Hand-over note after the visit to the toy brand

They sell online only. They want a remote-control, programmable toy robot in armour, for children of six and up. It is a humanoid that glides, turns on the spot and strides, talks, lights its eyes, reacts to a waved hand and plays back routines keyed in on the handset. They supply the 2.4 GHz handset.

Volume is 100,000 a year. They hope for US$12 ex works, without handset. Colours are black, gold and blue.

**What they need**
- **Carton:** at most 300 high, 220 wide and 100 mm deep inside, accessories fitted. Robot under 500 g.
- **Floor:** hard and flat, indoors. At least 0.2 m/s. Thighs swing visibly, 10° or more each way, and it must not fall over.
- **Posing:** head and arms take a pose and keep it with a 20 g accessory in each hand.
- **Rough play:** no damage from a 20 N pull at a hand or 30 N at a foot.
- **Power:** one hour of play, recharged within three hours from their USB micro-B lead, whose plug grip is up to 10.6 x 8.5 mm.
- **Accessories:** a shield and a dart blaster. Their range uses 5 mm pegs. Their darts have a 3.2 mm tail with a notch 0.8 mm deep, 15 mm behind a flat collar of 6.4 x 4 mm. Dart energy stays below 0.05 J.
- **Looks:** no wires in sight.
- **Standards:** EN 71-1 and EN 62115.

Returns eat their margin. Robots arrive with something snapped off, or come back with a dead battery or drive. It should survive a 0.8 m parcel drop, and their returns desk must be able to change the battery, or whatever moves the robot, with one screwdriver.

Processes and suppliers are up to us.

The designer's answer:

### What the floor and the child ask of it

At the limits, the robot weighs 500 g and carries 40 g. A gentle start at 0.8 m/s² takes 0.54 × 0.8 = 0.43 N. Rolling drag, at an assumed 5 % of the weight, adds 0.26 N. That is little. The child's hands set the strength:

- 20 N at a fist, 94 mm from the shoulder with the arm straight, is 1.9 N·m.
- 30 N at a foot works on the hips through the whole leg.

### Striding without balancing

| Choice | Options | Verdict |
|---|---|---|
| Moving | Stepping, with driven joints | On one foot, 0.54 kg × 9.81 × 28 mm = 148 mN·m at the hip, plus balance sensing and many drives. Too dear for US$12 |
| | One motor cranking both legs | Can't turn on the spot |
| | **A motor and wheels in each foot, legs that follow** | Two motors glide, spin and stride; both feet stay down |
| Reduction, 50:1 | Two spur stages | The last wheel needs about 71 teeth: 17.8 mm radius on an axle 11.7 mm high |
| | **Three spur stages** | The last wheel has a tip radius of 9.3 mm and fits |
| Arms and head | Servos | Seven axes to drive, with leads through turning joints |
| | **Friction joints** | The child sets the pose; the joint only has to hold it |

### Motor, gears and wheels inside a shoe

A brushed 130 motor lies across each foot. Module 0.5 stages of 9:36, 10:36 and 10:35 give 50.4:1. At 200 rpm, tyres 23.7 mm across when fitted run at 0.25 m/s. The rated 26 mN·m gives 26 / 11.85 = 2.2 N at a foot, where a start needs 0.35 N. The current limit allows 50 mN·m, or 4.2 N. Half the loaded weight is 2.6 N, so the tyres slip before the motor stalls.

Two wheels stand under the heel and a free roller under the toe. The sole clears the floor by 1.5 mm; skids at toe and heel clear it by 0.9 mm and catch a tilt. Starts and stops are ramped at 0.8 m/s², an estimated half of what lifts the toes.

The drive is the same way round in both feet, so one set of gearcase moulds serves both.

### Legs that follow the feet

Loose hips and knees would fold. One link from pelvis to shin and one from thigh to foot keep the sole parallel to the belt. A rocker in the pelvis sends one thigh back as the other comes forward; without it both could swing the same way and the trunk would drop. Its window ends the stride at 12° each way, about 15 mm at the ankle.

The ankle moves 71 mm per radian of thigh (51 + 0.36 × 57), while the rocker's ball sits 8.5 mm below the hip. So 30 N at a foot becomes 250 N at the ball. In the arm, 250 N × 10 mm on a section of 3.9 x 8.9 mm is 49 MPa, which acetal bears.

Thighs swing on 5 mm steel pins, tapered and pressed 17 mm into a frame in the pelvis. Knee and ankle turn on the shins' own screw bosses, which saves four pins.

### Arms that stay where they are put

A 20 g accessory in the fist asks 18 mN·m of the shoulder. I allow as much again for the arm and what hangs on it. An O-ring squeezed 22 % round a 10 mm journal should hold about 100 mN·m, to be tested. Neck and wrists use the same ring.

Pulled to its stop, the shoulder must take the 1.9 N·m. The neck's flange, 15 x 1.6 mm, would press on its stop with 85 MPa, too much for ABS. The shoulder's is 17 x 2.6 mm, which brings it to 33 MPa.

### Dart, peg and spring

Fists, guards and forearms have 5 mm sockets; three flats in the forearm's socket grip the peg. Shield and launcher pull off, so a knock parts them from the arm.

The dart spring has a rate of 0.27 N/mm and is squeezed from 3 to 15 mm: 0.27 × (15² − 3²) / 2 = 29 mJ. A sprung slider catches the dart's notch.

### One cell, one hour

A 500 mAh cell at 3.7 V holds 1.85 Wh. At 1.5 W that lasts 1.2 h. The charger gives 0.28 A: 1.8 h, about two with the tail. The bridge limits each motor to 0.67 A, so the rail carries 1.6 A at most, within the cell's 2 A. The panel round the USB socket has a flat, sunk floor to take the plug's grip.

Behind three ports in the belly sit two infrared emitters with a receiver between them, parted by tubes. Leads run inside the waist, thigh, knee and ankle, with slack at each pivot. Four more go up the hollow neck.

### Who is made of what

| Pieces | Material | Process, and what it asks |
|---|---|---|
| Shells, hip frame, upper arms, shield, launcher, trigger, soles | ABS | Injection moulding: mostly 1.7 mm walls, 1° draft, halves with open seams |
| Chest, crest, fists, thigh plates, instep bands | ABS, gold | Moulded separately, then sprayed |
| Visor, ears | PC, blue | Moulded in polished cavities |
| Gears, gearcases, wheels, rollers, links, rocker, shoulder hubs | Acetal | Moulded; it slides without grease in the legs |
| Tyres | TPE | Moulded, stripped off the core |
| Hip pins, knuckle pins, axles | Steel C10C | Cold headed, knurled where pressed in |
| Springs | Spring steel | Coiled |
| Four boards | FR4 | Reflowed |

Motors, cell, speaker, switch, O-rings, dowels and 48 screws are bought. All the screws are 2.3 x 8 mm.

### Closing it, and opening a returned one

Each leg is laid up in its outer halves with drive, links and leads, then closed from the inner side. Both legs are pinned to the hip frame. Boards, head and arms go into the chest from behind, then the hips. Motors and supply are plugged in before the back closes; a loop in the supply lead allows that. The pelvis screw also draws the trunk's wedge flanges into the belt.

Five screws, one in the pelvis and four in the back, give access to the cell, which peels off its foam tape, and free the complete pair of legs. A single motor can't be changed: the legs' screws face each other across a gap too narrow for a screwdriver, and the legs stay on their frame, as the hip pins are pressed in and their plates glued. The returns desk swaps both legs.

### Check against the brief

- **Size:** met, 265 x 198 x 85 mm with accessories, in a carton of 300 x 220 x 100 mm.
- **Mass:** estimated at 375 g, to be weighed; even 420 g would pass.
- **Speed, turning:** 0.25 m/s calculated; to be tested.
- **Thigh swing:** met by dimensions, 12° each way where 10° is asked.
- **Not falling:** to be tested with the ramps.
- **Poses with 20 g:** to be tested.
- **20 N at a hand:** to be tested. The upper arm's socket should mark at 2.4 N·m, some 25 N at the fist.
- **30 N at a foot:** not met yet. The rocker's arm holds by calculation, but its pin is ABS and carries about 540 N when a ball and the stop push the same way. Even if its 7.4 mm span were clamped at both ends, 540 N × 7.4 mm / 8 = 500 N·mm, or 60 MPa in a 4.4 mm round; ABS yields at about 45 MPa. Before release the pin must be steel, its seats in hip frame and pelvis worked out, and the 30 N pull passed. The model still has the ABS pin and its present seats. Pulled sideways, a foot puts 30 N × 148 mm = 4.4 N·m on its 5 mm hip pin, or 360 MPa if nothing shares the load. C10C may bend there, so the pin needs a stronger steel or more thickness, unless the pelvis is shown to take its part. The waist flanges see nearly 5 N·m if the trunk is held; to be worked out and tested.
- **Play and charging:** 1.2 h and about 2 h calculated; to be tested.
- **Micro-B plug:** the sunk panel, 21 x 9.1 mm, takes the grip of 10.6 x 8.5 mm. The socket isn't in the model yet; its mouth must stand 0.5 mm past the board's edge.
- **Darts:** met by dimensions. The collar passes a slot of 6.8 x 4.4 mm, the tail a 3.6 mm hole, and the slider reaches 0.6 mm into the notch.
- **5 mm pegs:** met by dimensions in the forearms, whose three flats touch a 4.9 mm circle within a 5.15 mm bore. The sockets of fists and guards are 5.0 mm and leave no play; each is formed half in either shell, so its fit is to be settled in the moulds of both halves and tested.
- **Dart energy:** met; the spring stores 0.03 J, below the 0.05 J allowed.
- **Hidden wires, colours:** met; the motor leads cross a gap of only 0.9 mm between pelvis and thigh.
- **Handset control, speech, eyes, hand waves, routines:** speaker, bare boards and leads provided; to be tested with components and software.
- **Parcel drop, EN 71-1, EN 62115:** to be tested.
- **One-screwdriver exchange:** met for the cell and the pair of legs.
- **US$12, 100,000 a year:** not costed; mould cavities, assembly time and suppliers' prices are to be worked out before release. Two plain motors, hand-set arms, common drives and one screw size serve it.

Trade-offs I accept: there is no encoder, so moves are timed and will drift. Play in the leg pivots lets the trunk nod by about 2° each way. The two motor plugs fit each other's sockets; swapping them only reverses the steering.

design.py (build123d, millimetres) builds the pieces and their assembly, and ends with product, the parts list, where each made piece names the folder of its shop programs. Its other words: bodies: what moves as one, the first standing still; joins: how the copies of a body hold; joints: a tree, each at 0 in the pose drawn; stops: copies that meet at the end of a range; loops: pins that close a linkage; couples: gears, screws, belts and cables; rolls: how it runs on the floor; springs: their two ends; cables: drawn only; order: each copy with the way it comes from, and how far; show: about six seconds of the product at work; along: threaded on before the wire is fixed; in_place: wound, tied or threaded where it sits; yearly: how many are made in a year; spec: the ratings, loads, sizes and flows of such a product; drives: what moves each axis; tools: tool points with their payload. Part 1 of 4:

FILE: design.py
"""Armoured remote-control toy robot: glides and strides on wheels in its feet; head and arms are set by hand."""

import math
from functools import cache

from build123d import *

# Head, trunk and leg pieces keep their height above the floor as z; x = 0 or y = 0 is their seam. Left and right are the robot's own.


def step(centre, radius, degrees):
    """The place that lies radius away from centre, at an angle."""
    return centre[0] + radius * math.cos(math.radians(degrees)), centre[1] + radius * math.sin(math.radians(degrees))


# ---- Mouldings
WALL = 1.7
DRAFT, BOSS_DRAFT = 1.0, 0.6  # degrees
SHUT_OFF = 3  # degrees, on the edges of openings, where cavity and core shut on each other
CORNER_R, ROOT_R = 0.8, 0.4  # inside, where walls meet and at the root of a boss
PLAY = 0.15  # a side, where mouldings nest or turn in each other
LEAD_IN = 0.4  # on the end of each peg, pin and post
GROOVE, GROOVE_DEPTH = 0.6, 0.35  # panel lines
FAR = 45  # clear of any shell, measured from its seam
OUTER, INNER, FRONT, BACK = 1, -1, -1, 1  # sides of a seam

# ---- Tapping screw 2.3 x 8 and its bosses
SCREW_D, SCREW_L, SCREW_HEAD, SCREW_HEAD_H = 2.3, 8, 4.4, 1.9
PILOT, PILOT_DEPTH, SCREW_HOLE = 1.8, 17, 2.6
POST_D, SEAT_D, WELL_D = 5, 7.4, 5
SEAT_FLOOR, SPIGOT = 1.6, 1.2  # under the head; how far the post enters its seat
PEG_D, PEG_L = 2.6, 2.8  # pegs that locate one half on the other
BACK_PEG_L, BACK_PEG_GRIP = 6, 0.08  # those of the back bite into three flats of their holes, and keep the shoulders' seam shut
SOCKET_D = 5  # for the pegs of shield and launcher
SOCKET_GRIP = 0.1  # of three flats in a forearm's socket, which give way to a push of some 40 N; the mould is tuned to it

# ---- Friction swivel of neck, shoulders and wrists: a journal, an O-ring 10 x 1.5 squeezed 22 %, a flange with stops
JOURNAL_D, JOURNAL_BORE, RING_CORD, RING_SEAT_D = 10, 6.6, 1.5, 12.34
COLLAR, FLANGE_GAP = 3.5, 0.25
LIGHT_FLANGE = FLANGE_D, FLANGE_T, STOP_RIB = 15, 1.6, 2.4
SHOULDER_FLANGE = (17, 2.6, 4)  # its stops take the whole arm as a lever
FLANGE_AT = COLLAR + FLANGE_GAP
RING_AT = (WALL + FLANGE_AT) / 2

# ---- Head: y = 0 is its seam, places are (x, z)
HELMET_ROWS = [(221.5, 15.6, 20.6, 16.8, 1.8, 2.1), (226.5, 17.9, 23.4, 18.4, 1.75, 2.1), (232.5, 19.3, 24.7, 19.4, 1.75, 2.1), (240, 19.7, 25.2, 20, 1.75, 2.1),
               (246.5, 19.3, 24.3, 19.4, 1.8, 2.1), (252, 17.6, 22, 17.5, 1.9, 2.1), (257, 14.1, 17.7, 14, 2, 2.1), (260.5, 9.9, 12.5, 9.8, 2, 2), (262.6, 5.4, 6.8, 5.4, 2, 2), (263.3, 2, 2.5, 2, 2, 2)]
NECK_Z, NECK_TURN = 213.5, 30  # the seat on the chest; degrees each way
NECK_PROFILE = [(0, 213.7), (6, 213.7), (14.8, 214.2), (17, 217), (18.4, 220.5), (16, 224.5), (0, 224.5)]
VISOR = [(0, 248.2), (3, 248.2), (5.4, 245), (14.8, 246.3), (14.2, 243.8), (11.2, 241.4), (10.9, 240.2), (4.2, 236.4), (0, 239.3)]
VISOR_FLANGE, VISOR_BACK = [(0, 249.6), (7, 249.6), (8.4, 245), (8.4, 231.2), (0, 231.2)], -10.8
VISOR_SUNK, VISOR_PEG_D, VISOR_PEGS = 0.6, 2.2, [(-5.8, 233.6), (5.8, 233.6)]
HELMET_RIM = {FRONT: [(9.3, 226.5), (11, 225), (15, 228.6), (24, 228.6), (24, 231), (14, 231)], BACK: [(0, 228.6), (24, 228.6), (24, 231), (0, 231)]}
HELMET_LINES = {FRONT: [[(11.3, 266), (11.9, 254.2), (8.9, 250.2), (8.7, 246.5)], [(15, 262), (15.4, 247.8)], [(17.6, 250), (17.4, 241), (15.2, 235.5), (10.6, 232), (8.4, 227)], [(4.6, 235.5), (3.3, 231.5)]],
                BACK: [[(11.3, 266), (11.6, 248), (13.2, 245.5), (15, 248), (15, 262)]]}
CHEEK_STEP, CHEEK_STEP_D = (2.4, 241.8), 20.4  # (y, z): the line before each ear ends square on this arc, and leaves no feather edge
NOSE = [(0, 238.6), (3.6, 235.8), (2.6, 230.5), (0, 230.5)]
CHEVRONS, CHEVRON_Z, CHEVRON_PITCH, CHEVRON_W, CHEVRON_DROP, CHEVRON_SLOT = 4, 235.2, 4.6, 5, 2.6, 1.6
EAR, EAR_D, EAR_X, EAR_T, EAR_NECK = (0, 240), 14.6, 19.8, 1.4, 9  # (y, z)
HELMET_SCREW, HELMET_PEGS = (0, 256), [(-12.5, 220), (12.5, 220)]
CREST_T, CREST_PEG = 1.6, 3.6
CREST_PLAN = [(0, -27), (5, -27), (8.3, -19), (8.7, -6), (8.4, 4), (5.5, 9), (0, 9)]  # (x, y)
CREST_TAIL = [(8.3, -1), (8, 4), (5.3, 8.7)]  # the opening under it in the helmet's back
CREST_FRONT = [(0, 250.3), (3.2, 250.3), (7.4, 252.8), (12, 258), (12, 270), (0, 270)]
CREST_BADGE = [(0, -23.6), (1.8, -23.6), (3.7, -21.6), (3.7, -14), (0, -14)]  # (x, y)
CREST_SLOT = [(0, -21.6), (1.4, -20.6), (1.4, -13), (0, -13)]
MASK = [(0, 216.8), (4.5, 216.8), (7.4, 219.6), (7.4, 223.6), (4.5, 225.7), (2.7, 229.5), (0, 229.5)]
MASK_BACK, MASK_SEAM, MASK_FACE, MASK_WALL, MASK_SCREW, MASK_MEET = -25, -27.6, -30.6, 1.4, (0, 221.8), -22
MASK_POST = 4.4
HOSE_ROOT, HOSE_RISE, HOSE_SWEEP = (6.8, 221.5), 20, 0.6  # degrees up; how far it runs back for each mm out
HOSE = [(2.15, -0.4), (2.15, 4), (3, 4.3), (3.5, 5.2), (3.5, 14.6), (2.8, 15.7)]  # (radius, along)
SPEAKER_D, SPEAKER_H, SPEAKER_AT, SPEAKER_Y = 20, 4, (0, 240.5), 12.5
BOARD_T = 1.2
LIGHT_BOARD, LIGHT_Y, LIGHT_SCREWS = (24, 20), -9, [(-8.5, 227.5), (8.5, 227.5)]
LIGHT_Z = 234.5

# ---- Trunk: y = 0 is its seam, places are (x, z)
CHEST_ROWS = [(175, 26.5, 24.5, 21, 2.8, 3.2), (183.5, 34.5, 26.6, 22.2, 2.6, 3.3), (192, 39.6, 28.2, 22.8, 2.4, 3.5), (200, 42.6, 29, 23, 2.25, 3.6),
              (209, 43.6, 28.4, 23, 2.2, 3.8), (219, 42.5, 25, 22.4, 2.3, 4), (230, 39, 17.5, 21, 2.3, 4)]
CHEST_LOW = 179.3
SHOULDER_LINE = [(0, 227.6), (20, 227), (30.5, 223.9), (36, 221.3), (46, 211), (46, 150), (0, 150)]
SHOULDER_FALL = {FRONT: 14, BACK: 5}  # degrees, away from the seam
SHOULDER, ARM_TILT, SHOULDER_GAP = (41.8, 209), 5.5, 0.5
SHOULDER_RANGE = (-30, 90)
THROAT = [(2, [(0, 213.55), (6, 213.55), (9, 213.55), (15, 213.55), (18.2, 216), (19.2, 222), (23, 231), (23.5, 238)]),
          (-5, [(0, 213.45), (6, 213.45), (9, 213.3), (15, 213.3), (18.8, 215.7), (22.4, 221.4), (33, 224), (34, 238)]),
          (-17, [(0, 213.2), (6, 213.2), (9, 212.8), (15, 212.8), (20, 215), (24.6, 218.6), (33.4, 222.6), (34.4, 238)]),
          (-34, [(0, 212.9), (5.6, 212.9), (8.6, 199.5), (16, 200.5), (25, 209.5), (30, 217), (34, 222), (35, 238)])]
NECK_OPENING = 38.8
COLLAR_PLATE = [(0, 202), (4.9, 202), (9, 198), (14.2, 199), (30.8, 217.7), (29.5, 232), (0, 232)]
CHEST_PANELS = [[(38.4, 213.3), (31.9, 203.8), (35.4, 197.8), (48, 197.8), (48, 213.3)]]
CHEST_DIAMOND = [(28.4, 199.8), (32.1, 196.2), (27.4, 189.7), (23.6, 195.7)]
CHEST_LINES = [[(32.1, 203.5), (28.6, 199.2)], [(27.2, 190.4), (30.6, 188.6)], [(35.4, 215.6), (30, 210.6)]]
CHEST_BROW = [(24.2, 184.4), (15, 196.5), (0, 196.5)]  # a ridge round the belly's window
CHEST_CLIPS, CLIP_ANGLE = [(27.2, 209.4), (17.8, 198.6), (32.8, 188.3)], 42
CHEST_CORDS = [[(32.5, 189.6), (44, 188.6)], [(31.5, 187), (44, 186)]]
BELLY_WINDOW = [(0, 193.6), (13.6, 193.6), (23.5, 180.9), (23.5, 170), (0, 170)]  # at the seam; it widens toward the front
BELLY_PANEL = [(0, 197), (15.3, 197), (23.7, 185.5), (23.7, 177), (0, 177)]
BELLY_SUNK = WALL + PLAY
BELLY_RIM = 184.1  # the top of its side walls at the seam
WAIST_ROWS = [(158, 21.8, 21.5, 17.2, 2.4, 2.6), (167, 22.2, 22.6, 17.5, 2.4, 2.6), (176, 23, 24, 18, 2.4, 2.6), (186, 23.6, 24.6, 18.6, 2.4, 2.6)]
WAIST_LOW, WAIST_FLANGE, WAIST_FLANGE_T, WAIST_FLANGE_Y = 161.2, 3.6, 2.4, 11  # on each side; the pelvis screw wedges it into a channel of the belt
CHANNEL_X, CHANNEL_WALL, CHANNEL_GRIP = 19.5, 1.5, 0.02
WAIST_HOLE = (9, 7)  # half sizes, for the motor leads
PORT_Z, PORT_PITCH, PORT_RING, PORT_D, PORT_FACE, LOW_PORT_Z = 188.6, 10.4, 10.8, 5.2, -30.3, 173.4
BELLY_PLATES = [([(0, 163.5), (5, 163.5), (5, 167.5), (8.4, 176), (8.2, 179), (11, 183), (0, 183)], 1.0), ([(0, 167.5), (3.6, 167.5), (5.2, 171), (5.2, 175), (4, 178), (0, 178)], 1.9)]
BELLY_RIBS = [[(5.2, 166.8), (20, 174.6), (26, 175.2)]]
BELLY_RIVETS = [(12.4, 180.3), (10.4, 174.1)]
KEY_Z, KEY_D, KEY_FACE, KEY_TRAVEL = 206.2, 9.8, -32.3, 0.25
KEY_STEM, KEY_LIP, KEY_LIP_D, KEY_BACK, KEY_WAY = 5.2, -26.6, 12.8, -25.4, 7.5
SWITCH_W, SWITCH_H, SWITCH_BODY, SWITCH_RIM, SWITCH_HEAD = 6, 7.3, 3.5, 5.5, 2.4  # tactile switch 6 x 6 x 7.3
BACK_SCREW, BELLY_SCREW, BACK_PEG = (35.3, 193.8), (16.3, 171), (27, 218.3)
BACK_FIN, BACK_FIN_D, BACK_FIN_END = (28.4, 221.9), 5, 17.5
BACK_RIM, BACK_RIM_W = [(37.4, 213.4), (34, 218.6), (29.5, 221.2), (20, 223.9)], 2.4  # along the top of the back
BACK_LINE_X = 22.6  # parts each shoulder's panel from the collar
SENSOR_Y, SENSOR_SCREWS = -14, {"chest": (10, 203.5), "belly": (8.5, 179.8)}
TUBE_GAP = 0.4  # between the tubes of the ports and the sensor board
SENSOR_HALF = [(0, 166.2), (8, 166.2), (8, 175.5), (12.5, 175.5), (14.6, 184), (14.6, 207), (6.4, 207), (6.4, 209.6), (0, 209.6)]
MAIN_Y, MAIN_SCREWS = -8.2, {"chest": (24.5, 203.8), "belly": (17.4, 186.4)}
MAIN_HALF = [(0, 175.5), (15, 175.5), (19.4, 183.4), (21.5, 185), (28.5, 185), (28.5, 207.6), (0, 207.6)]
CHARGE_Z, CHARGE_W, CHARGE_Y = 170.4, 21, (0.5, 15.2)
USB_W, USB_H = 8.4, 3.4  # opening for a USB micro-B plug
USB_PANEL = [(0, 168.4), (9.5, 168.4), (10.5, 169.4), (10.5, 176.5), (9.5, 177.5), (0, 177.5)]
USB_FLOOR, USB_WALL = 17, 1.5  # the panel's flat: a USB micro-B plug's grip is up to 10.6 x 8.5, and latches 1.3 off the socket's mouth
CELL_L, CELL_W, CELL_T, CELL_Z, CELL_PAD_Y, CELL_TAPE = 37, 25, 6, 194.8, 19.8, 0.8  # pouch cell 602535

# ---- Belt and pelvis
PELVIS_ROWS = [(129, 19.5, 11, 8, 2.4, 2.4), (135.5, 21.5, 19, 14, 2.4, 2.4), (143, 24, 22.4, 18.3, 2.4, 2.4), (152, 26.6, 24, 20.4, 2.4, 2.5), (161, 28, 24.8, 20.9, 2.4, 2.6), (172, 28, 24.9, 20.9, 2.4, 2.6)]
PELVIS_OUTLINE = [(0, 131.8), (9.5, 133), (17.3, 135.5), (17.3, 151), (17.7, 156.4), (19.6, 157.3), (24.2, 158.4), (32, 159.5), (32, 168.5)]
BELT_TOP = {FRONT: [(21, 168.5), (11.8, 163.3), (0, 163.3)], BACK: [(21, 168.5), (11.8, 166.8), (0, 166.8)]}
BELT = [(0, 159.3), (34, 159.3), (34, 172), (0, 172)]
PELVIS_PLATES = [([(0, 135), (6, 135), (11.5, 150.6), (20, 150.6), (20, 160), (0, 160)], 1.3), ([(0, 153.3), (5.9, 153.3), (13.2, 158.4), (11.8, 166), (0, 166)], 2.4)]
BUCKLE_DIMPLES = [(3, 159.8), (3, 156.4)]
PELVIS_VENTS, PELVIS_VENT_Z, PELVIS_VENT_PITCH = 4, 137, 2.7
VENT_FRAME = [(5, 135.6), (7.6, 148), (0, 148)]
BELT_NOTCH = [(19.3, 170), (21, 164.1), (25.2, 164.1), (26.6, 170)]
SEAT_LINE = [(14.5, 151), (10, 141), (0, 141)]
PELVIS_SCREW, PELVIS_MEET, PELVIS_PEGS = (0, 156.6), -5, [(-11, 156.5), (11, 156.5)]
FRAME_X, FRAME_D, FRAME_KNUCKLE, FRAME_KNUCKLE_X = 18, 9.4, 6.2, 22.4
KNUCKLE_PIN_D, KNUCKLE_PIN_L, KNUCKLE_PIN_TIP, HIP_PIN_TIP = 3, 20, 7, 1.15
PIN_EDGE, KNURL_L = 0.3, 4  # the chamfer of a pin's outer end, and the knurl at its tip
PIN_GRIP = 0.04  # each pin tapers as its bore does, and is this much larger
ROCKER_PIN, ROCKER_PIN_END, ROCKER_SEAT = 4.4, 134.1, (134.4, 135.9)  # the pin's end is held between both halves of the pelvis
ROCKER_T, ROCKER_HUB, ROCKER_NECK, ROCKER_SPAN = 3.9, 8.6, 4.8, (136.2, 143)
ROCKER_ARM = [(4, 6), (15, 3.2), (17.5, 3.2)]  # (x, half width): it bears 330 N at each ball, 40 N at each foot

# ---- Shoulder guard and upper arm: about the shoulder, x outward along its axis, y = 0 the guard's seam, places are (x, z)
GUARD_ROWS = [(-6, 21, 14.5, 14.5, 2.6, 2.6), (7, 29.4, 15.8, 15.8, 2.6, 2.6), (19, 32.6, 16.2, 16.2, 2.6, 2.6), (32, 32.7, 15.8, 15.8, 2.6, 2.6), (45, 30, 14.6, 14.6, 2.6, 2.6), (62, 23.6, 12.5, 12.5, 2.6, 2.6)]
GUARD_ORIGIN, GUARD_LEAN = (-19.6, 4.9), 49  # its rows follow each other along a line that falls outward
GUARD_HEM = [(0, -12.9), (12.5, -18.6), (25.2, -19.1), (30.9, -22.2), (44, -20.5)]
GUARD_NOTCH = [(0, -14.8), (4, -15), (5.9, -24), (0, -24.4)]  # (y, z)
GUARD_SILL = -12.5  # the lower edge of its inner wall at the seam
GUARD_PLATES = [([(6.2, 30), (6.1, -8.3), (11.5, -11.3), (17.7, -8.1), (27.1, -8.3), (29.1, -2.8), (36, 3), (20, 30)], 0.6),
                ([(-1, 30), (-1, -25), (46, -25), (46, -8), (34.5, -8), (33.6, -14.5), (25, -15.6), (12.6, -15.2), (3.8, -10.3), (3.8, 30)], 0.5)]
GUARD_RIBS, GUARD_RIB_W = [[(19.4, 18.5), (14.7, 10.6)], [(28.6, 9.6), (22.9, -2)]], 2.6
GUARD_EYE, GUARD_RIVET = 3.6, 1.5  # each rib ends in a round with a sunk rivet
GUARD_PAD = [(1.5, -6), (13, -6), (16.5, -4), (16.5, 4), (13, 6), (1.5, 6)]  # (x, y)
GUARD_SOCKET_X, GUARD_SCREW, GUARD_PEG = 7, (21.5, -12), (6, 10.5)
HUB_NOSE, HUB_FLATS, HUB_HOLLOW = 9.2, 7.4, 4.4  # three flats key the arm to its hub, one way only
ARM_HUB, ARM_FLOOR, ARM_HUB_WALL = 13.4, 1.8, 2.2  # the socket is 5.8 deep: it marks at 2.4 N m, 25 N at the fist, and gives at 3.6
ARM_HUB_STEP = (4, 2.2)  # (x, z): beyond this the socket is open on top, to lie under the guard
HUB_END = -SHOULDER_GAP - FLANGE_AT - SHOULDER_FLANGE[1]
GUARD_BOX = [(0.8, -12.2), (12.1, -12.2), (12.1, 30), (10.8, 30), (10.8, -10.7), (0.8, -10.7)]  # a bent rib makes a box of its inner wall, keyed to hub and arm
GUARD_BOX_R = 2.1  # outside its bend
ARM_X, ELBOW = 14.5, (-4, -28.3)  # the arm's seam; (y, z)
ARM_WEB, ARM_WEB_W = 4.4, 16.4
ARM_PLATE, ARM_PLATE_W, ARM_PLATE_Y = (-22.6, -19.2), 21, (-9.6, 6)

# ---- Forearm: about the elbow, x = 0 its seam, places are (y, z)
ELBOW_RANGE, ELBOW_R, ELBOW_TONGUE, ELBOW_FORK, ELBOW_FORK_D, ELBOW_POST = 90, 5.7, 4.2, 10.7, 10.4, 6
ELBOW_CHEEK = ELBOW_TONGUE + PLAY
ELBOW_RECESS, ELBOW_RECESS_D = 1.05, 9.5  # in each face: squeezes an O-ring 6 x 1.5 by 20 % against the fork
ELBOW_LANDS, ELBOW_RIB = (-4.4, 5.2), (1.4, 8)  # where the tongue's flats meet the forearm; the rib under each
FOREARM_ROWS = [(-2, -11.5, 13, 11.6, 6, -6.5, 8.5, 6.5), (-13, -11.5, 15, 12.9, 6, -5.5, 9.5, 6.5), (-33, -11.5, 14.6, 12.9, 6, -5.5, 9.3, 6.5), (-51, -9, 11.6, 10.6, 6, -4.6, 7.4, 6)]
FOREARM_BLENDS = (1.4, 1.4, 1.4, 1.4)
FOREARM_SIDE = [(-5.1, -5.3), (6.1, -5.3), (18, -11.5), (18, -47.5), (-14, -47.5), (-14, -18)]
FOREARM_PLATES = {OUTER: [([(2.5, -10), (12, -13), (12, -28), (5, -26), (2.5, -20)], 0.8), ([(-8.5, -13), (-3.5, -10.5), (-1.5, -13), (-1.5, -22), (-4.5, -26), (-4.5, -42), (-8.5, -44)], 0.5)],
                  INNER: [([(-7.5, -12), (8, -9.5), (11, -13), (8, -20), (-4, -20), (-7.5, -17)], 0.9), ([(-6, -32), (9, -32), (8, -43), (-5, -43)], 0.6)]}
FOREARM_SPINE, FOREARM_TICKS = 2.2, -18.5
FOREARM_SLITS, FOREARM_NUB, FOREARM_NUB_X = [[(4.6, z), (8.4, z)] for z in (-16, -22)], (-2.5, -44.6), 12.6
WRIST, WRIST_TURN, FOREARM_SCREW, FOREARM_SOCKET = (1.5, -47.5), 90, (1.5, -26), (1.5, -36)

# ---- Fist: about the wrist, x = 0 its seam, places are (y, z)
FIST_ROWS = [(-30, 11.3, 10.3, 13, 5, 3.8), (-21, 11.5, 10, 13.2, 5, 3.8), (-15, 11.3, 9.6, 12.2, 4.6, 3.5), (-8, 10.3, 8.8, 10, 4, 3.3), (-2, 9.2, 7.8, 8.7, 3.5, 3.3), (3, 8.3, 6.9, 8.1, 3.3, 3.3)]
FIST_TOP, FIST_LOW, FIST_BORE_Z, FINGER_PITCH, FIST_SCREW, FIST_PEG = -0.3, -27.3, -18.3, 5.2, (0, -8), (4.6, -19.6)
KNUCKLES = {OUTER: (2, 40), INNER: (2, 27)}  # the flat beside the seam, and the degrees at which the fingers rise from it
THUMB = [(-14, -21.6), (-11.6, -21.4), (-9, -17), (-4, -15.5), (-2, -17.5), (-3, -20), (-8, -23), (-14, -24.2)]
FIST_RIBS, FIST_RIB_Z = [-5.2, 0, 5.2], (-16, -6)

# ---- Shield: x outward from the forearm's seam, z = 0 at its peg, places are (y, z)
SHIELD_CROWN = [(-66, 14.4), (-41, 20.3), (-21, 23.4), (-4, 24), (15, 21.4), (34, 17.4)]  # (z, x) along its ridge
SHIELD_FALL, SHIELD_T, SHIELD_PEG = 0.3, 1.8, (6.6, 13.1)  # how its sides fall away; the peg's tip and shoulder
SHIELD = [(0, 30.5), (5.5, 30), (7.5, 26.5), (16, 22.5), (23.5, 14), (27, 2), (28.5, -12), (24.5, -19), (23, -32), (19.5, -43), (10, -55), (0, -63)]
SHIELD_BORDER = [(0, -56.5), (12, -40), (15.5, -16), (21.5, -4), (20, 8), (14, 17), (15, 24), (36, 24), (36, -65), (0, -65)]
SHIELD_EMBLEM = [(0, 3), (4.5, 5), (8.5, 10), (12.5, 9), (16, -1), (15, -5), (10.5, -5.5), (5, -11), (3.8, -25), (0, -25)]
SHIELD_LINE = [(16, -7.2), (11.2, -7.8), (7.6, -12.6), (6.2, -28), (7.4, -33), (3, -50)]
SHIELD_BOSS, SHIELD_KEEL = [(0, 34), (6, 34), (6, 24), (3.5, 20.5), (0, 20.5)], [(0, -28), (1.6, -30), (1, -52), (0, -54)]

# ---- Launcher: about its bore, z = 0 at its peg, y = 0 its seam, places are (x, z)
LAUNCHER_X = 30  # from the forearm's seam to the bore
LAUNCHER = [(-9.8, 23), (6.5, 23.5), (8.5, 21.5), (8.5, -22), (8.3, -36), (11.2, -39), (11, -43.7), (7.4, -46), (-7, -45.5), (-7, -32.5), (-14.2, -23), (-16, -11.5), (-15.6, 19), (-14, 21.5)]
LAUNCHER_PEG_ROOT = -12
LAUNCHER_HALF, LAUNCHER_NOSE, LAUNCHER_STEP, LAUNCHER_BEVEL = 7, 5.6, -33, 1.3
LAUNCHER_FIN = [(-5.2, 22.5), (0.2, 30.8), (3.8, 27.8), (3.2, 22.5)]
LAUNCHER_HOUSING = [(4.5, 1.5), (10.3, 0.3), (11.4, -19.5), (8.8, -22.5), (3.5, -22), (0, -17), (0, -6)]
LAUNCHER_PLATES = [[(-8.5, 21), (-5.5, 21), (-5.5, 8), (-8.5, 8)], [(3.5, 20.5), (6.5, 20.5), (6.5, 5), (3.5, 7)], [(-14.3, 17), (-11, 14), (-11, 7), (-14.3, 7)],
                   [(-14.3, 5), (-11, 5), (-11, 0), (-14.5, -4)], [(-3.5, -14), (-1, -19), (2.5, -24), (2.5, -31.5), (-3.5, -31.5)], [(-12, -20), (-6, -20), (-6, -29), (-8, -29)]]
LAUNCHER_BARREL, LAUNCHER_RAIL, LAUNCHER_RAIL_PITCH = (12.6, -45.3), (9.3, -25), 2  # across and end of the barrel in the nose; top and first of four ribs
LAUNCHER_CHEVRONS = [[(-11.2, z), (-8.8, z + 1), (-6.6, z - 0.6)] for z in (-21.8, -23.8)]
LAUNCHER_RIDGE = [(-4.4, 15), (1.8, 15), (1.8, 3.2), (-4.4, 3.2)]
LAUNCHER_DIAL, LAUNCHER_DIAL_D = (-5.2, -5.5), 13
LAUNCHER_SCREWS, LAUNCHER_MEET = [(-2.4, 19), (-10.2, -15.3), (7.3, -41.5)], 2.8
BORE_D, MUZZLE_SEAT = 6.4, -45.8
DART_PLAY = 0.2  # across, round a dart's collar: in the spring's guide, and at the narrow end of the muzzle
MUZZLE = [(4.3, 3), (4.3, -0.2), (5.9, -0.2), (5.9, -9), (6.5, -9.6), (6.5, -14.2), (6.1, -14.5), (6.4, -15), (5.2, -17.4), (3.2, -17.4)]  # (radius, z) from its seat
MUZZLE_TABS = [(-5.3, -3.6, 1.85, 3), (3.6, 5.3, 1.5, 2.6)]  # behind the launcher's slanted end wall, one on each side, so that it can't be tipped out
TRIGGER_Z, TRIGGER_W, TRIGGER_T, TRIGGER_TOP, TRIGGER_TRAVEL = 5.5, 7, 3, 16.4, 1.2
TRIGGER_FRAME, TRIGGER_WINDOW = (-5, 7, -3.6, 3.6), (-1, 3.4, -2, 2)
DART_SPRING = dict(wire=0.45, outer=6.2, active_coils=8, free_length=24, fitted_length=21)  # a dart squeezes it by 12 more, which stores 0.03 J
DART_SPRING_Z, DART_SLOT = -21.5, (-3.4, 3.4, -2.2, 2.2)  # its front seat passes a dart's flat collar of 6.4 x 4
TRIGGER_SPRING = dict(wire=0.3, outer=3, active_coils=5, free_length=8, fitted_length=6)

# ---- Legs: x = 0 is the leg's seam, places are (y, z)
LEG_X, FOOT_OUT = 28, 1.5  # from the robot's middle; the foot stands a little further out
HIP, KNEE, ANKLE = (3, 148), (-4, 97), (14, 40)
STRIDE = 12  # degrees of each hip, both ways
# Two links in each leg keep its sole parallel to the belt through the stride.
THIGH_LINK_TOP, THIGH_LINK_LOW = (12.5, 148), (10.5, 87)
THIGH_LINK_EDGE = [(14.9, 146.5), (12.6, 138), (8.3, 108), (9.6, 95.5), (13.4, 89), (8, 85.5), (7.2, 92.5), (6.3, 94.4), (1.9, 96.8), (0.1, 108), (6.8, 138), (10, 149)]  # it bears 300 N
SHIN_LINK_TOP, SHIN_LINK_LOW, SHIN_LINK_W = (2.3, 90), (3, 38), 6.6  # it buckles at 330 N
LINK_T, LINK_EYE, LINK_PIN = 3.9, 7.6, 4
PIVOT_PLAY = 0.1  # across, in every eye and pivot of the legs: their core pins are ground to 0.01
THIGH_LINK_X, THIGH_LINK_HUB, SHIN_LINK_X = -3.3, 4.4, 3.3
LINK_KEEPER = (11.2, 12.6, 145, 154)  # a rib of the outer half shuts the thigh link in on its knuckle pin
HIP_PIN_D, HIP_PIN_HEAD, HIP_PIN_HEAD_H, HIP_PIN_SEAT = 5, 6.4, 1.6, 5  # the thigh plate overlaps its head
HIP_PIN_L, HIP_BOSS, PLATE_HOLE = round(LEG_X + HIP_PIN_SEAT + PLAY - HIP_PIN_TIP), 9.6, 5.2
ROCKER_Z, ROCKER_BALL, ROCKER_REACH = 139.5, 5.6, 20
BALL_CHEEK, BALL_CHEEK_X = 1.6, 5.6  # walls beside the ball's slot, and where they end
HIP_WIRE_HOLE, HIP_WIRE_D = (-4.7, 139), 6  # passes the motor's plug, which is 5.3 across corners

THIGH_INSIDE = 9.8
THIGH_ROWS = {
    OUTER: [(97, -16.5, 9.5, 13.5, 8, -12.5, 5.5, 9), (107, -16.5, 11, 14, 8, -12, 6.5, 9), (115, -16.5, 12.3, 13.3, 8, -12, 8, 9),
            (121, -15.7, 13.3, 10.6, 8, -13.5, 10.5, 8), (138, -11.7, 16, 9.7, 7.6, -9.9, 13.8, 7.6), (157, -7, 16, 8.7, 7, -5.5, 14.3, 7)],
    INNER: [(97, -16.5, 9.5, 14.5, 9, -11, 5.5, 10), (107, -16.5, 11, 15.6, 9, -10, 6.5, 10), (115, -16.5, 12.3, 15.8, 9, -9.5, 8, 10),
            (121, -15.7, 13.3, 15.9, 9, -8.5, 9, 10), (127.5, -14.2, 14.3, 16, 9, -7, 10, 10), (132.5, -13, 15.1, THIGH_INSIDE, 8, -11.3, 13.4, 8),
            (138, -11.7, 16, THIGH_INSIDE, 8, -10, 14.3, 8), (157, -7, 16, THIGH_INSIDE, 8, -5.5, 14.3, 8)]}
THIGH_BLENDS = (1, 1.5, 1.5, 1)
THIGH_SIDE = [(-22, 103.5), (-11, 103.5), (-4, 98.5), (5, 104), (20, 106), (20, 146.3), (9.5, 154.5), (-6, 154.5), (-22, 140)]
KNEE_CAP_ROWS = [(91, -15, -6, 5.6, 3.5, -12.5, -9, 4), (96, -19, -6, 7.2, 4.2, -15.5, -9, 5), (100.5, -19.9, -6, 7.2, 4.2, -16.4, -9, 5),
                 (104.5, -20.6, -6, 8.6, 4.5, -17.2, -9, 6), (115.5, -17.6, -6, 4.6, 2.6, -15.4, -9, 3)]
KNEE_TONGUE, KNEE_R, KNEE_LOBE_R = 9, 10, 4.2
KNEE_MOUTH = [(-5, 80), (16, 80), (16, 108.6), (-1, 108.6), (-5, 92)]  # for the links and leads
KNEE_MOUTH_W = 5.6
HIP_WINDOW = [(8.1, 141.5), (20, 141.5), (20, 157), (8.1, 157)]  # round the link's knuckle
THIGH_SCREWS = [(-11.4, 110), (-2.5, 127)]
THIGH_LINES = [125.5, 122.5, 116.6]
THIGH_RIVETS = [(-9.4, 124), (-11, 114.6)]  # sunk in its inner bevel
THIGH_POCKET = [(5, 136), (7, 149), (-7, 149), (-5, 136)]  # (x, z) at its mouth
THIGH_POCKET_DEPTH, THIGH_POCKET_BEVEL = 0.6, 1.7
THIGH_LOUVRES, THIGH_LOUVRE_Z, THIGH_LOUVRE_PITCH, THIGH_LOUVRE_W = 6, 114, 3.7, 6.5
THIGH_FLANK = [(-9.5, 109), (-9, 120), (-3, 117), (1, 109.5), (-4, 110)]
PLATE_OUTLINE = [(3, 120.5), (4.5, 128), (8, 131), (8, 141.5), (5, 143.5), (5, 150), (3.5, 151.5)]  # half, about the hip's y
PLATE_BOSS = [(3.5, 127.5), (7, 131.5), (7, 140.5), (4.5, 142.5)]
PLATE_FORK = [(0.9, 119), (0.9, 125.4), (0, 126.4)]  # half of the notch in its tip
PLATE_T, PLATE_BOSS_T, PLATE_PEG_D, PLATE_PEGS = 1.9, 3.6, 3, [135.5, 124.5]

SHIN_ROWS = [(30, -27, 25, 21.5, 9.5, -5, 16, 9), (48, -19.3, 22.7, 19.4, 6.5, -7, 14, 10), (70, -20.5, 19.8, 18.6, 6.5, -8, 11.5, 11), (101, -22, 15.6, 17.6, 6.5, -9, 8.5, 12)]
SHIN_BLENDS = (4.5, 4, 1.5, 1.5)
SHIN_SIDE = [(-32, 42), (-5, 34.5), (30, 34.5), (30, 89), (8.5, 97.5), (6, 89.5), (-13.5, 89.5), (-32, 79)]
SHIN_TOP_MOUTH = [(-15.3, 110), (-15.3, 86), (11.6, 86), (11.6, 110)]
SHIN_LOW_MOUTH = [(-15.5, 28), (30, 28), (30, 37.6), (17, 37.6), (17, 41), (-15.5, 41)]
SHIN_SCALLOP_R, SHIN_SCALLOP_X = 12.3, 14
KNEE_DISC = [(10.2, 9.3), (10, 14.3), (7, 17.6), (5.2, 17.6), (4.6, 16.8)]  # (radius, x), ending on its sunk face
ANKLE_DISCS = {side: [(8.3, 8), (8, face - 1.7), (6.8, face), (5, face), (4.5, face - 0.8)] for side, face in ((OUTER, 24), (INNER, 21.8))}
SHIN_SCREW, ANKLE_MEET = (-12.3, 46), 4
SHIN_PLATES = [[(-11, 80), (-8, 82.5), (-2, 79), (-2, 72.5), (-8.5, 70), (-11, 72.5)], [(3.5, 63), (30, 63), (30, 86), (9, 86), (3.5, 80)]]
SHIN_FLARE, SHIN_FLARE_T = [(-1, 30), (12.5, 30), (9.5, 42), (5.5, 50), (-1, 50.2)], 1  # (x, z) on the front of its hem
SHIN_LINE = [(0, 76), (0, 52), (5, 49)]
CALF_LINES, CALF_PANEL = [76.5, 68.5], [(-1, 44.5), (3.4, 44.5), (2.4, 52.5), (-1, 52.5)]  # across the back; (x, z) on its block
CALF_ROWS = [(40, 15, 24, 7.5, 5, 17, 22.5, 6), (43, 15, 25.6, 7, 5, 17, 23, 5.2), (54, 15, 24, 5.5, 4, 17, 21.5, 4), (57, 15, 21.5, 5.5, 4, 17, 20, 4)]

# ---- Feet: x = 0 is the foot's seam, places are (y, z)
FOOT_ROWS = [(-35, 2, 24.2, 16.6, 14, 4, 18.6, 10.8), (-29, 2, 27.8, 19.3, 17, 4, 21.8, 12.5), (-19, 2, 31.3, 20.6, 18, 4, 25.3, 13),
             (-2, 2, 31.5, 20.8, 18, 4, 26, 13), (8, 2, 31.3, 21, 18, 4, 28, 16), (25, 2, 31.3, 21, 18, 4, 28, 16), (31, 2, 23.9, 19.4, 17, 4, 21, 15)]
FOOT_BLENDS = (0, 0, 1.6, 1.6)
FOOT_FLOOR, HEEL_Y, TOE_Y, TOE_END = 3.2, 30.7, -24, -29.5
TOE_ROWS = [(1, 21.8, 18.8, 18.8, 3.4, 3.4), (8, 21.7, 18.8, 18.8, 3.4, 3.4), (14, 21.3, 18.7, 18.7, 3.4, 3.4), (19, 19.9, 18.2, 18.2, 3.4, 3.4),
            (23, 17.2, 16.4, 16.4, 3.4, 3.4), (25.6, 13.6, 13.6, 13.6, 3.4, 3.4), (26.9, 10, 10.4, 10.4, 3.4, 3.4)]
TOE_LINES, TOE_LINE_W = [14.6, 17.6], 10.5
HEEL_PAD = [(0, 6), (17.5, 6), (17.5, 13.5), (9, 13.6), (7.5, 15.5), (0, 15.6)]  # (x, z)
RIM_PLAN = [(-4, -47.8), (13, -47.2), (18.5, -44.5), (23.6, -35), (23.6, -14), (22.4, -11), (22.4, 8), (23.6, 11), (23.6, 28.5), (19.5, 32.3), (-4, 33)]  # (x, y)
RIM_SIDE = [(-55, 1.5), (40, 1.5), (40, 6.6), (-55, 6.6)]
RIM_STEPS = [[(-36, 6), (-33, 9), (-28.6, 9), (-27.5, 6)], [(-14.5, 6), (-14.5, 9), (-4, 9), (-1, 6)], [(14, 6), (18, 11.5), (28, 11.5), (28, 6)]]
SKIDS, SKID_Z = [[(0, -46), (10.5, -46), (7.5, -49.4), (0, -49.6)], [(0, 31.6), (12, 31.6), (9, 35.2), (0, 35.4)]], (0.9, 2.7)
SOLE_Y, SOLE_HALF, SOLE_Z, SOLE_RAIL = (-26, 27.6), 19.2, (1.5, 2.9), (18.1, 20.5, 3.1, 4.9)  # the rails lie in the rim
SOLE_TYRE_SLOT, SOLE_CASE_SLOT = 17.8, (1, 22.2)  # its length; from and to, under the second and the output gear
ANKLE_TONGUE = 12.5
ANKLE_SIDE = [(-17, 27), (20.5, 27), (20.3, 43), (17, 46.3), (4, 46.3), (-7, 40), (-13.5, 35.5)]
ANKLE_PLAN = [(-9, -30), (15, -30), (15, 14), (8.5, 22), (-9, 22)]  # (x, y) from the leg's seam
ANKLE_MOUTH = [(-5, 37), (8.3, 37), (8.3, 50), (-5, 50)]  # for the link and leads
HEEL_PLATES = [([(3, 12), (1.5, 17), (7, 25), (14, 25), (19, 19), (13, 10.5), (8, 10.5)], 1.7), ([(12, 7), (24.5, 7), (24.5, 16), (21, 22), (12, 22)], 0.9)]
FOOT_VENTS, FOOT_VENT, FOOT_VENT_PITCH = 3, [(-14, 12.5), (-12, 12.5), (-10, 18.5), (-12, 18.5)], 3.8
FOOT_SCREWS = [(-38.5, 14.5), (24, 25.3)]
BAND_SIDE = [(-28.5, 40), (-28.5, 22), (-25, 9.3), (-17.5, 9.3), (-20.5, 22), (-20.5, 40)]
BAND_T, BAND_STEP, BAND_TAB = 1.1, 0.6, (2, -28.5, -25.6, 27.2)  # the tab: half width, front, back, foot
BAND_BARB, BAND_BARB_H = 0.6, 1.5  # at the foot of each leg: the taper of the foot spreads it, and it snaps into a groove

# ---- Drive in each foot, the same way round in both: motor 130, module 0.5 spur stages 9:36, 10:36, 10:35
MODULE, PRESSURE_ANGLE, BACKLASH = 0.5, 20, 0.08
PINION_SHIFT, PINION_ADDENDUM, WHEEL_ADDENDUM, DEDENDUM, SPREAD = 0.4, 0.8, 1.1, 1.3, 0.35  # in modules; the spread is added to each centre distance
MOTOR_TEETH, WHEEL_TEETH, PINION_TEETH, OUTPUT_TEETH = 9, 36, 10, 35
STAGES = [WHEEL_TEETH / MOTOR_TEETH, WHEEL_TEETH / PINION_TEETH, OUTPUT_TEETH / PINION_TEETH]
TYRE_D, TYRE_W, RIM_D, WHEEL_X = 23.4, 4.6, 20, 15.3
TYRE_STRETCH = 0.015  # on its rim the tyre is 23.7 across, and its tread runs 0.5 clear of lid, screw seat and sole
SHAFT_D, PRESS_BORE, RUNNING_BORE, ROLLER_BORE, GEAR_PIN_L = 2, 1.94, 2.14, 2.2, 10  # the core pins of these bores are ground to 0.01
AXLE, AXLE_L, AXLE_KNURL = (15, TYRE_D / 2), 35.2, 4
TRAIN_RISE, MOTOR_DROP = 169.3, 183  # degrees from +y
SECOND = step(AXLE, MODULE * ((PINION_TEETH + OUTPUT_TEETH) / 2 + SPREAD), TRAIN_RISE)
FIRST = step(SECOND, MODULE * ((PINION_TEETH + WHEEL_TEETH) / 2 + SPREAD), TRAIN_RISE)
MOTOR = step(FIRST, MODULE * ((MOTOR_TEETH + WHEEL_TEETH) / 2 + SPREAD), MOTOR_DROP)
GEAR_W, GEAR_STEP, GEAR_ROOM = 2.4, 3, 0.4  # face width; from one stage's plane to the next; round the tips
FIRST_X = 11.2  # inner face of the first wheel
LID_ROOF, DOME_WALL = FIRST_X + GEAR_W + 0.5, 0.8  # the dome is thin where the tyre passes it
GEAR_BOSSES = [(FIRST, FIRST_X - GEAR_STEP - 0.2, 3), (SECOND, FIRST_X - 2 * GEAR_STEP - 0.2, 3.5)]  # place, top, and how deep its pin sits
MOTOR_X, MOTOR_D, MOTOR_FLATS, MOTOR_L, MOTOR_CAP, MOTOR_TABS = 9.3, 20.1, 15.1, 25, 5, 3
MOTOR_SHAFT_L, MOTOR_BOSS, MOTOR_BOSS_H, MOTOR_TAB_AT = 9, 6.1, 1.6, 6.6
CAN_END = MOTOR_X - MOTOR_L + MOTOR_CAP - 0.25
CASE_WALL, CASE_FLOOR, CASE_RIM, CASE_BEARING = 1.1, 2.4, 10.8, 12.7
CASE_R, CASE_WEB = CASE_WALL / 2, 3.8  # in its inside corners; the webs that carry its posts
CASE_SCREWS, CASE_MOUNTS, MOUNT_PIN, MOUNT_PIN_L = [(-30, 20.3), (9, 25.9)], [(-30.2, 14.3), (1.5, 26.8)], 3, 3
ROLLER_D, ROLLER_W, ROLLER_PIN_L = 11, 14, 20
ROLLER = (-34, ROLLER_D / 2)


# ======== Ways to draw
# The small blends round panels, and round most ribs and bosses, are left sharp


def spot(axis, level, u, v):
    """The point (u, v) of a plane across axis: (y, z) across x, (x, z) across y, (x, y) across z."""
    return Vector({"x": (level, u, v), "y": (u, level, v), "z": (u, v, level)}[axis])


def facing(axis, level, at, way):
    """A place whose z points along axis, to the side way."""
    return Plane(spot(axis, level, *at), x_dir=spot(axis, 0, 1, 0), z_dir=spot(axis, way, 0, 0)).location


def slope(degrees):
    return math.tan(math.radians(degrees))


def oblong(u0, u1, v0, v1):
    return [(u0, v0), (u1, v0), (u1, v1), (u0, v1)]


def flipped(points):
    return [(-u, v) for u, v in reversed(points)]


def whole(half):
    """A symmetric outline from its right half."""
    return half + flipped([p for p in half if p[0]])


def pair(*outlines):
    return [*outlines, *map(flipped, outlines)]


def mitre(a, b, c, by):
    """The corner b of the path a, b, c, moved to its left."""
    normals = [((p[1] - q[1]) / math.dist(p, q), (q[0] - p[0]) / math.dist(p, q)) for p, q in ((a, b), (b, c)) if p != q]
    (u0, v0), (u1, v1) = normals[0], normals[-1]
    k = by / (1 + u0 * u1 + v0 * v1)
    return b[0] + (u0 + u1) * k, b[1] + (v0 + v1) * k


def grown(points, by):
    area = sum(p[0] * q[1] - q[0] * p[1] for p, q in zip(points, points[1:] + points[:1]))
    return [mitre(*corner, -by if area > 0 else by) for corner in zip(points[-1:] + points, points, points[1:] + points[:1])]

def stripe(path, width=GROOVE):
    """The outline of a band along a path."""
    bends = list(zip(path[:1] + path, path, path[1:] + path[-1:]))
    return [mitre(*bend, width / 2) for bend in bends] + [mitre(*bend, -width / 2) for bend in reversed(bends)]


def ruled(axis, *sections):
    """A loft with straight flanks through (level, outline) pairs."""
    return Solid.make_loft([Wire.make_polygon([spot(axis, level, *p) for p in points]) for level, points in sections], ruled=True)


def prism(points, axis, start, end, draft=0.0):
    """An outline extruded from start to end, narrowing by the draft."""
    if draft:
        return ruled(axis, (start, points), (end, grown(points, -abs(end - start) * slope(draft))))
    return Solid.extrude(Face(Wire.make_polygon([spot(axis, start, *p) for p in points])), spot(axis, end - start, 0, 0))


def rod(d, axis, at, start, end, draft=0.0):
    """A round of diameter d at start, narrowing by the draft."""
    plane, length = Plane(facing(axis, start, at, end - start)), abs(end - start)
    return Solid.make_cone(d / 2, d / 2 - length * slope(draft), length, plane) if draft else Solid.make_cylinder(d / 2, length, plane)


def turned(profile, axis, at, way=1):
    """A profile of (radius, level) revolved about an axis through at."""
    face = Face(Wire.make_polygon([(r * math.cos(0.3), r * math.sin(0.3), level) for r, level in profile]))
    return Solid.revolve(face, 360, Axis.Z).moved(facing(axis, 0, at, way))


def stud(d, axis, at, root, tip):
    """A round that is d across at its tip, has a lead-in there, and grows toward its root by the draft."""
    way, r = math.copysign(1, tip - root), d / 2
    swell = (abs(tip - root) * slope(BOSS_DRAFT), LEAD_IN * slope(BOSS_DRAFT))
    return turned([(0, way * root), (r + swell[0], way * root), (r + swell[1], way * tip - LEAD_IN), (r - LEAD_IN * slope(30), way * tip), (0, way * tip)], axis, at, way)


def trim(points, axis, side, grow, draft=DRAFT):
    """A shell's outline along its pull, from the seam outward; a room (grow < 0) reaches past the seam."""
    return prism(grown(points, grow), axis, -side * (grow < 0), side * FAR, draft)


def mouth(points, axis, side, depth):
    """An opening that reaches the seam. The mould shuts on its edges, so they lean; it is true to size at half its depth."""
    return prism(grown(points, (depth / 2 + 1) * slope(SHUT_OFF)), axis, -side, side * depth, SHUT_OFF)


def corners(shape, hollow=True):
    """The edges at which a shape's faces meet in an inside corner, or else in an outside one."""
    flanks = {}
    for face in shape.faces():
        for edge in face.edges():
            normal = face.normal_at(edge @ 0.5)
            flanks.setdefault(edge, []).append((normal, normal.cross(edge % 0.5)))
    return ShapeList(edge for edge, both in flanks.items() if len(both) == 2 and both[0][1].dot(both[1][0]) * (1 if hollow else -1) > 0.3)


def blended(points, reaches):
    """A closed outline through points, each rounded off as far as its reach."""
    ends = [[at + (other - at).normalized() * min(reach, (other - at).length * 0.45) for other in (before, after)]
            for before, at, after, reach in zip(points[-1:] + points, points, points[1:] + points[:1], reaches)]
    edges = []
    for at, (start, end), (onward, _), reach in zip(points, ends, ends[1:] + ends[:1], reaches):
        edges += [Edge.make_bezier(start, at, end)] if reach else []
        edges.append(Edge.make_line(end, onward))
    return Wire(edges)


def faceted(rows, side, grow, axis="z", blends=(0, 0, 0, 0)):
    """Half of an eight-sided body on one side of x = 0, with a blend on each of its four long edges.
    Rows: level, low, high, width, flat at low, corner at low, corner at high, flat at high."""
    wires, past = [], 4
    for k, (level, low, high, width, low_flat, low_corner, high_corner, high_flat) in enumerate(rows):
        points = [(-past, low - (low_flat + past) * slope(DRAFT)), (low_flat, low), (width, low_corner),
                  (width, high_corner), (high_flat, high), (-past, high + (high_flat + past) * slope(DRAFT))]
        level += grow * ((k == len(rows) - 1) - (k == 0))
        wires.append(blended([spot(axis, level, side * u, v) for u, v in grown(points, grow)], (0, *blends, 0)))
    return Solid.make_loft(wires, ruled=True)


def flowing(rows, side, grow):
    """Half of a smooth body on one side of y = 0, or all of it for side 0.
    Rows: z, half width, front depth, back depth, fullness in front, fullness behind (2 is an ellipse)."""
    def arch(z, width, depth, full, way, past):
        points = []
        for k in range(15):
            c, s = math.cos(k * math.pi / 14), math.sin(k * math.pi / 14)
            r = (abs(c) ** full + abs(s) ** full) ** (-1 / full)
            reach = r * s * (depth + past) - past
            swell = (1 - (past / (depth + past)) ** full) ** (-1 / full)
            points.append(Vector(r * c * (width * swell - reach * slope(DRAFT) * bool(past)), way * reach, z))
        return points

    wires = []
    for k, row in enumerate(rows):
        below, above = rows[max(k - 1, 0)], rows[min(k + 1, len(rows) - 1)]
        leans = [(above[i] - below[i]) / (above[0] - below[0]) for i in (1, 2, 3)]
        lift = -grow * leans[0] / math.hypot(1, leans[0])
        width, front, back = (size + grow * math.hypot(1, lean) + lean * lift for size, lean in zip(row[1:4], leans))
        z, shape = row[0] + lift, {FRONT: (front, row[4]), BACK: (back, row[5])}
        if side:
            points = arch(z, width, *shape[side], side, 3)
            wires.append(Wire([Edge.make_spline(points, parameters=list(range(15))), Edge.make_line(points[-1], points[0])]))
        else:
            points = arch(z, width, *shape[FRONT], FRONT, 0)[:-1] + arch(z, width, *shape[BACK], BACK, 0)[:0:-1]
            wires.append(Wire([Edge.make_spline(points[17:] + points[:17], periodic=True, parameters=list(range(29)))]))
    return Solid.make_loft(wires)


def tapered(points, axis, side, draft):
    """An outline drawn out from the seam, true to size about where it meets a shell."""
    return prism(grown(points, 14 * slope(draft)), axis, -side * (draft < 0) / 2, side * 36, draft)


def panels(body, outlines, axis, side):
    """Raised panels: what the outlines cut out of a body that is grown by their height."""
    return [solid for points in outlines for solid in (body & tapered(points, axis, side, BOSS_DRAFT)).solids()]


def recesses(body, outlines, axis, side):
    """Sunk panels and lines: what lies within the outlines, outside a body that is shrunk by their depth."""
    return [solid for points in outlines for solid in (tapered(points, axis, side, -BOSS_DRAFT) - body).solids()]


def half_of(shape, axis, side, grow=0.0):
    """What lies on one side of a seam; a room (grow < 0) reaches past it."""
    return shape & prism(oblong(-400, 400, -400, 400), axis, -side * (grow < 0), side * 200)


def standing_over(features, axis, side):
    """The ends of bosses and pins that stand over a half's seam."""
    return [solid for feature in features for solid in (half_of(feature, axis, -side) or Compound([])).solids()]


def rooted(room, bosses, side):
    """A room less its bosses, which stand along y and are rounded at their roots; their pilot holes are not."""
    with BuildPart() as rest:
        add(room)
        add(bosses, mode=Mode.SUBTRACT)
        fillet([edge for edge in rest.edges(Select.NEW) if side * edge.center().Y > PEG_L and edge.length > math.pi * PEG_D], ROOT_R)
    return rest.part


def screw_post(axis, at, meet, side, d=POST_D):
    """The boss that a screw cuts into: its end lies at meet, its root to the side."""
    return stud(d, axis, at, side * FAR, meet) - rod(PILOT, axis, at, meet, meet + side * PILOT_DEPTH, BOSS_DRAFT)


def screw_seat(axis, at, meet, side):
    """The boss under a screw's head, with a socket that locates the post."""
    rim = meet - side * SPIGOT
    return rod(SEAT_D, axis, at, rim, side * FAR, -BOSS_DRAFT) - [rod(POST_D + PLAY, axis, at, rim, meet), rod(SCREW_HOLE, axis, at, meet, meet + side * 2 * SEAT_FLOOR)]


def screw_well(axis, at, meet, side):
    return rod(WELL_D, axis, at, meet + side * SEAT_FLOOR, side * FAR, -BOSS_DRAFT)


def screw_place(axis, at, meet, side, under=SEAT_FLOOR):
    return facing(axis, meet + side * under, at, side)


def peg(axis, at, side, male):
    """A pillar up to the seam, with a peg or with its hole."""
    if male:
        return rod(PEG_D + 1, axis, at, 0, side * FAR, -BOSS_DRAFT) + stud(PEG_D - 2 * PEG_L * slope(BOSS_DRAFT), axis, at, 0, -side * PEG_L)
    return rod(POST_D, axis, at, 0, side * FAR, -BOSS_DRAFT) - rod(PEG_D + PLAY, axis, at, 0, side * PILOT_DEPTH, BOSS_DRAFT)


def gripping_peg(at, side):
    """The same, long and tight, along y: the peg on the back, its hole in front."""
    if side == BACK:
        return rod(PEG_D + 1, "y", at, 0, FAR, -BOSS_DRAFT) + stud(PEG_D - 2 * BACK_PEG_L * slope(BOSS_DRAFT), "y", at, 0, -BACK_PEG_L)
    flats = prism([step(at, PEG_D - BACK_PEG_GRIP, 90 + 120 * k) for k in range(3)], "y", 0, -PILOT_DEPTH, BOSS_DRAFT)
    return rod(POST_D, "y", at, 0, -FAR, -BOSS_DRAFT) - (rod(PEG_D + PLAY, "y", at, 0, -PILOT_DEPTH, BOSS_DRAFT) & flats)


def swivel_seat():
    """The bore of a swivel's housing, along z from its outer face inward."""
    journal, seat = JOURNAL_D / 2 + PLAY, RING_SEAT_D / 2
    return turned([(0, -FAR), (journal, -FAR), (journal, WALL), (seat, WALL), (seat, COLLAR + 0.6), (0, COLLAR + 0.6)], "z", (0, 0))


def swivel_stub(start, low, high, flange=LIGHT_FLANGE):
    """Journal and flange, along z from start. The flange is cut away so that it turns from low to high about a rib that lies along +x."""
    d, t, rib = flange
    stub = turned([(0, start), (JOURNAL_D / 2, start), (JOURNAL_D / 2, FLANGE_AT), (d / 2, FLANGE_AT + 0.1), (d / 2, FLANGE_AT + t - 0.3), (0, FLANGE_AT + t)], "z", (0, 0))
    fan = [step((0, 0), d, -high + (high - low) * k / 4) for k in range(5)]
    first, last = (step((0, 0), rib / 2 + 0.03, angle) for angle in (-high - 90, -low + 90))
    ends = [(p[0] + q[0], p[1] + q[1]) for p, q in ((fan[0], first), (fan[-1], last))]
    gap = prism([first, ends[0], *fan[1:-1], ends[1], last, step((0, 0), -rib, -(low + high) / 2)], "z", FLANGE_AT - 1, FLANGE_AT + t + 1)
    return stub - (gap - rod(JOURNAL_D, "z", (0, 0), 0, FAR))


def swivel_collar(way, stop, flange=LIGHT_FLANGE):
    """The rib that thickens a housing round its swivel, and the stop, drawn out along x to the side way."""
    d, t, rib = flange
    ribs = [prism(oblong(-d / 2 - 1, d / 2 + 1, WALL / 2, COLLAR - 0.03), "x", 0, way * FAR, -BOSS_DRAFT)]
    if stop:
        ribs.append(prism(oblong(-rib / 2, rib / 2, WALL, FLANGE_AT + t), "x", way * (JOURNAL_D / 2 + 0.35), way * FAR, -BOSS_DRAFT))
    return ribs


def mirrored(shape):
    with BuildPart() as other_hand:
        add(shape.mirror(Plane.YZ))
    return other_hand.part


# ======== Head


@cache
def helmet_dome(side, grow=0.0):
    dome = flowing(HELMET_ROWS, side, grow)
    return half_of(dome, "y", side, grow) if side else dome


@cache
def helmet_body(side, grow=0.0):
    neck = grown([(-5, NECK_PROFILE[0][1]), *NECK_PROFILE[1:-1], (-5, NECK_PROFILE[-1][1])], grow)
    neck = [(max(r, 0), z) for r, z in neck[:-2]] + [(neck[-2][0], NECK_PROFILE[-1][1]), (0, NECK_PROFILE[-1][1])]
    return half_of(flowing(HELMET_ROWS, side, grow) + turned(neck, "z", (0, 0)), "y", side, grow)


def neck_place():
    """The swivel's z points down, its stop rib to the back."""
    return Plane((0, 0, NECK_Z), x_dir=(0, 1, 0), z_dir=(0, 0, -1)).location


def helmet_openings(side):
    """Along the seam: for the leads and the ears; in front for the crest's peg, behind for its tail, so that the back half comes off."""
    tail = prism(whole(CREST_TAIL), "z", HELMET_SCREW[1] + 1.5, HELMET_SCREW[1] + FAR) - rod(SEAT_D, "y", HELMET_SCREW, 0, FAR, -DRAFT)
    crest = rod(CREST_PEG + PLAY, "z", (0, 0), 260.2, 260.2 + FAR) if side == FRONT else tail
    return [rod(JOURNAL_BORE, "z", (0, 0), NECK_Z - FAR, NECK_Z + 4), rod(EAR_NECK + PLAY, "x", EAR, -FAR, FAR), crest]


def mask_pocket(grow=0.0):
    return grown(whole(MASK[:5] + [(0, MASK[4][1] + 1.6)]), grow - MASK_WALL)


def helmet_windows(side):
    if side == FRONT:
        return [prism(whole(VISOR), "y", -8, -FAR, -BOSS_DRAFT), rod(MASK_POST + 0.2, "y", MASK_SCREW, MASK_MEET, -FAR, -BOSS_DRAFT)]
    slots = [[(-CHEVRON_W, z - CHEVRON_DROP), (0, z), (CHEVRON_W, z - CHEVRON_DROP)] for z in (CHEVRON_Z + k * CHEVRON_PITCH for k in range(CHEVRONS))]
    vents = [prism(grown(stripe(slot, CHEVRON_SLOT), (SPEAKER_Y + 1.5 - HELMET_ROWS[3][3]) * slope(SHUT_OFF)), "y", SPEAKER_Y + 1.5, 30, -SHUT_OFF) for slot in slots]
    return [screw_well("y", HELMET_SCREW, SPIGOT + 1.2, BACK), *vents]


def mask_well():
    return rod(WELL_D, "y", MASK_SCREW, MASK_MEET + SEAT_FLOOR, -12, -BOSS_DRAFT)
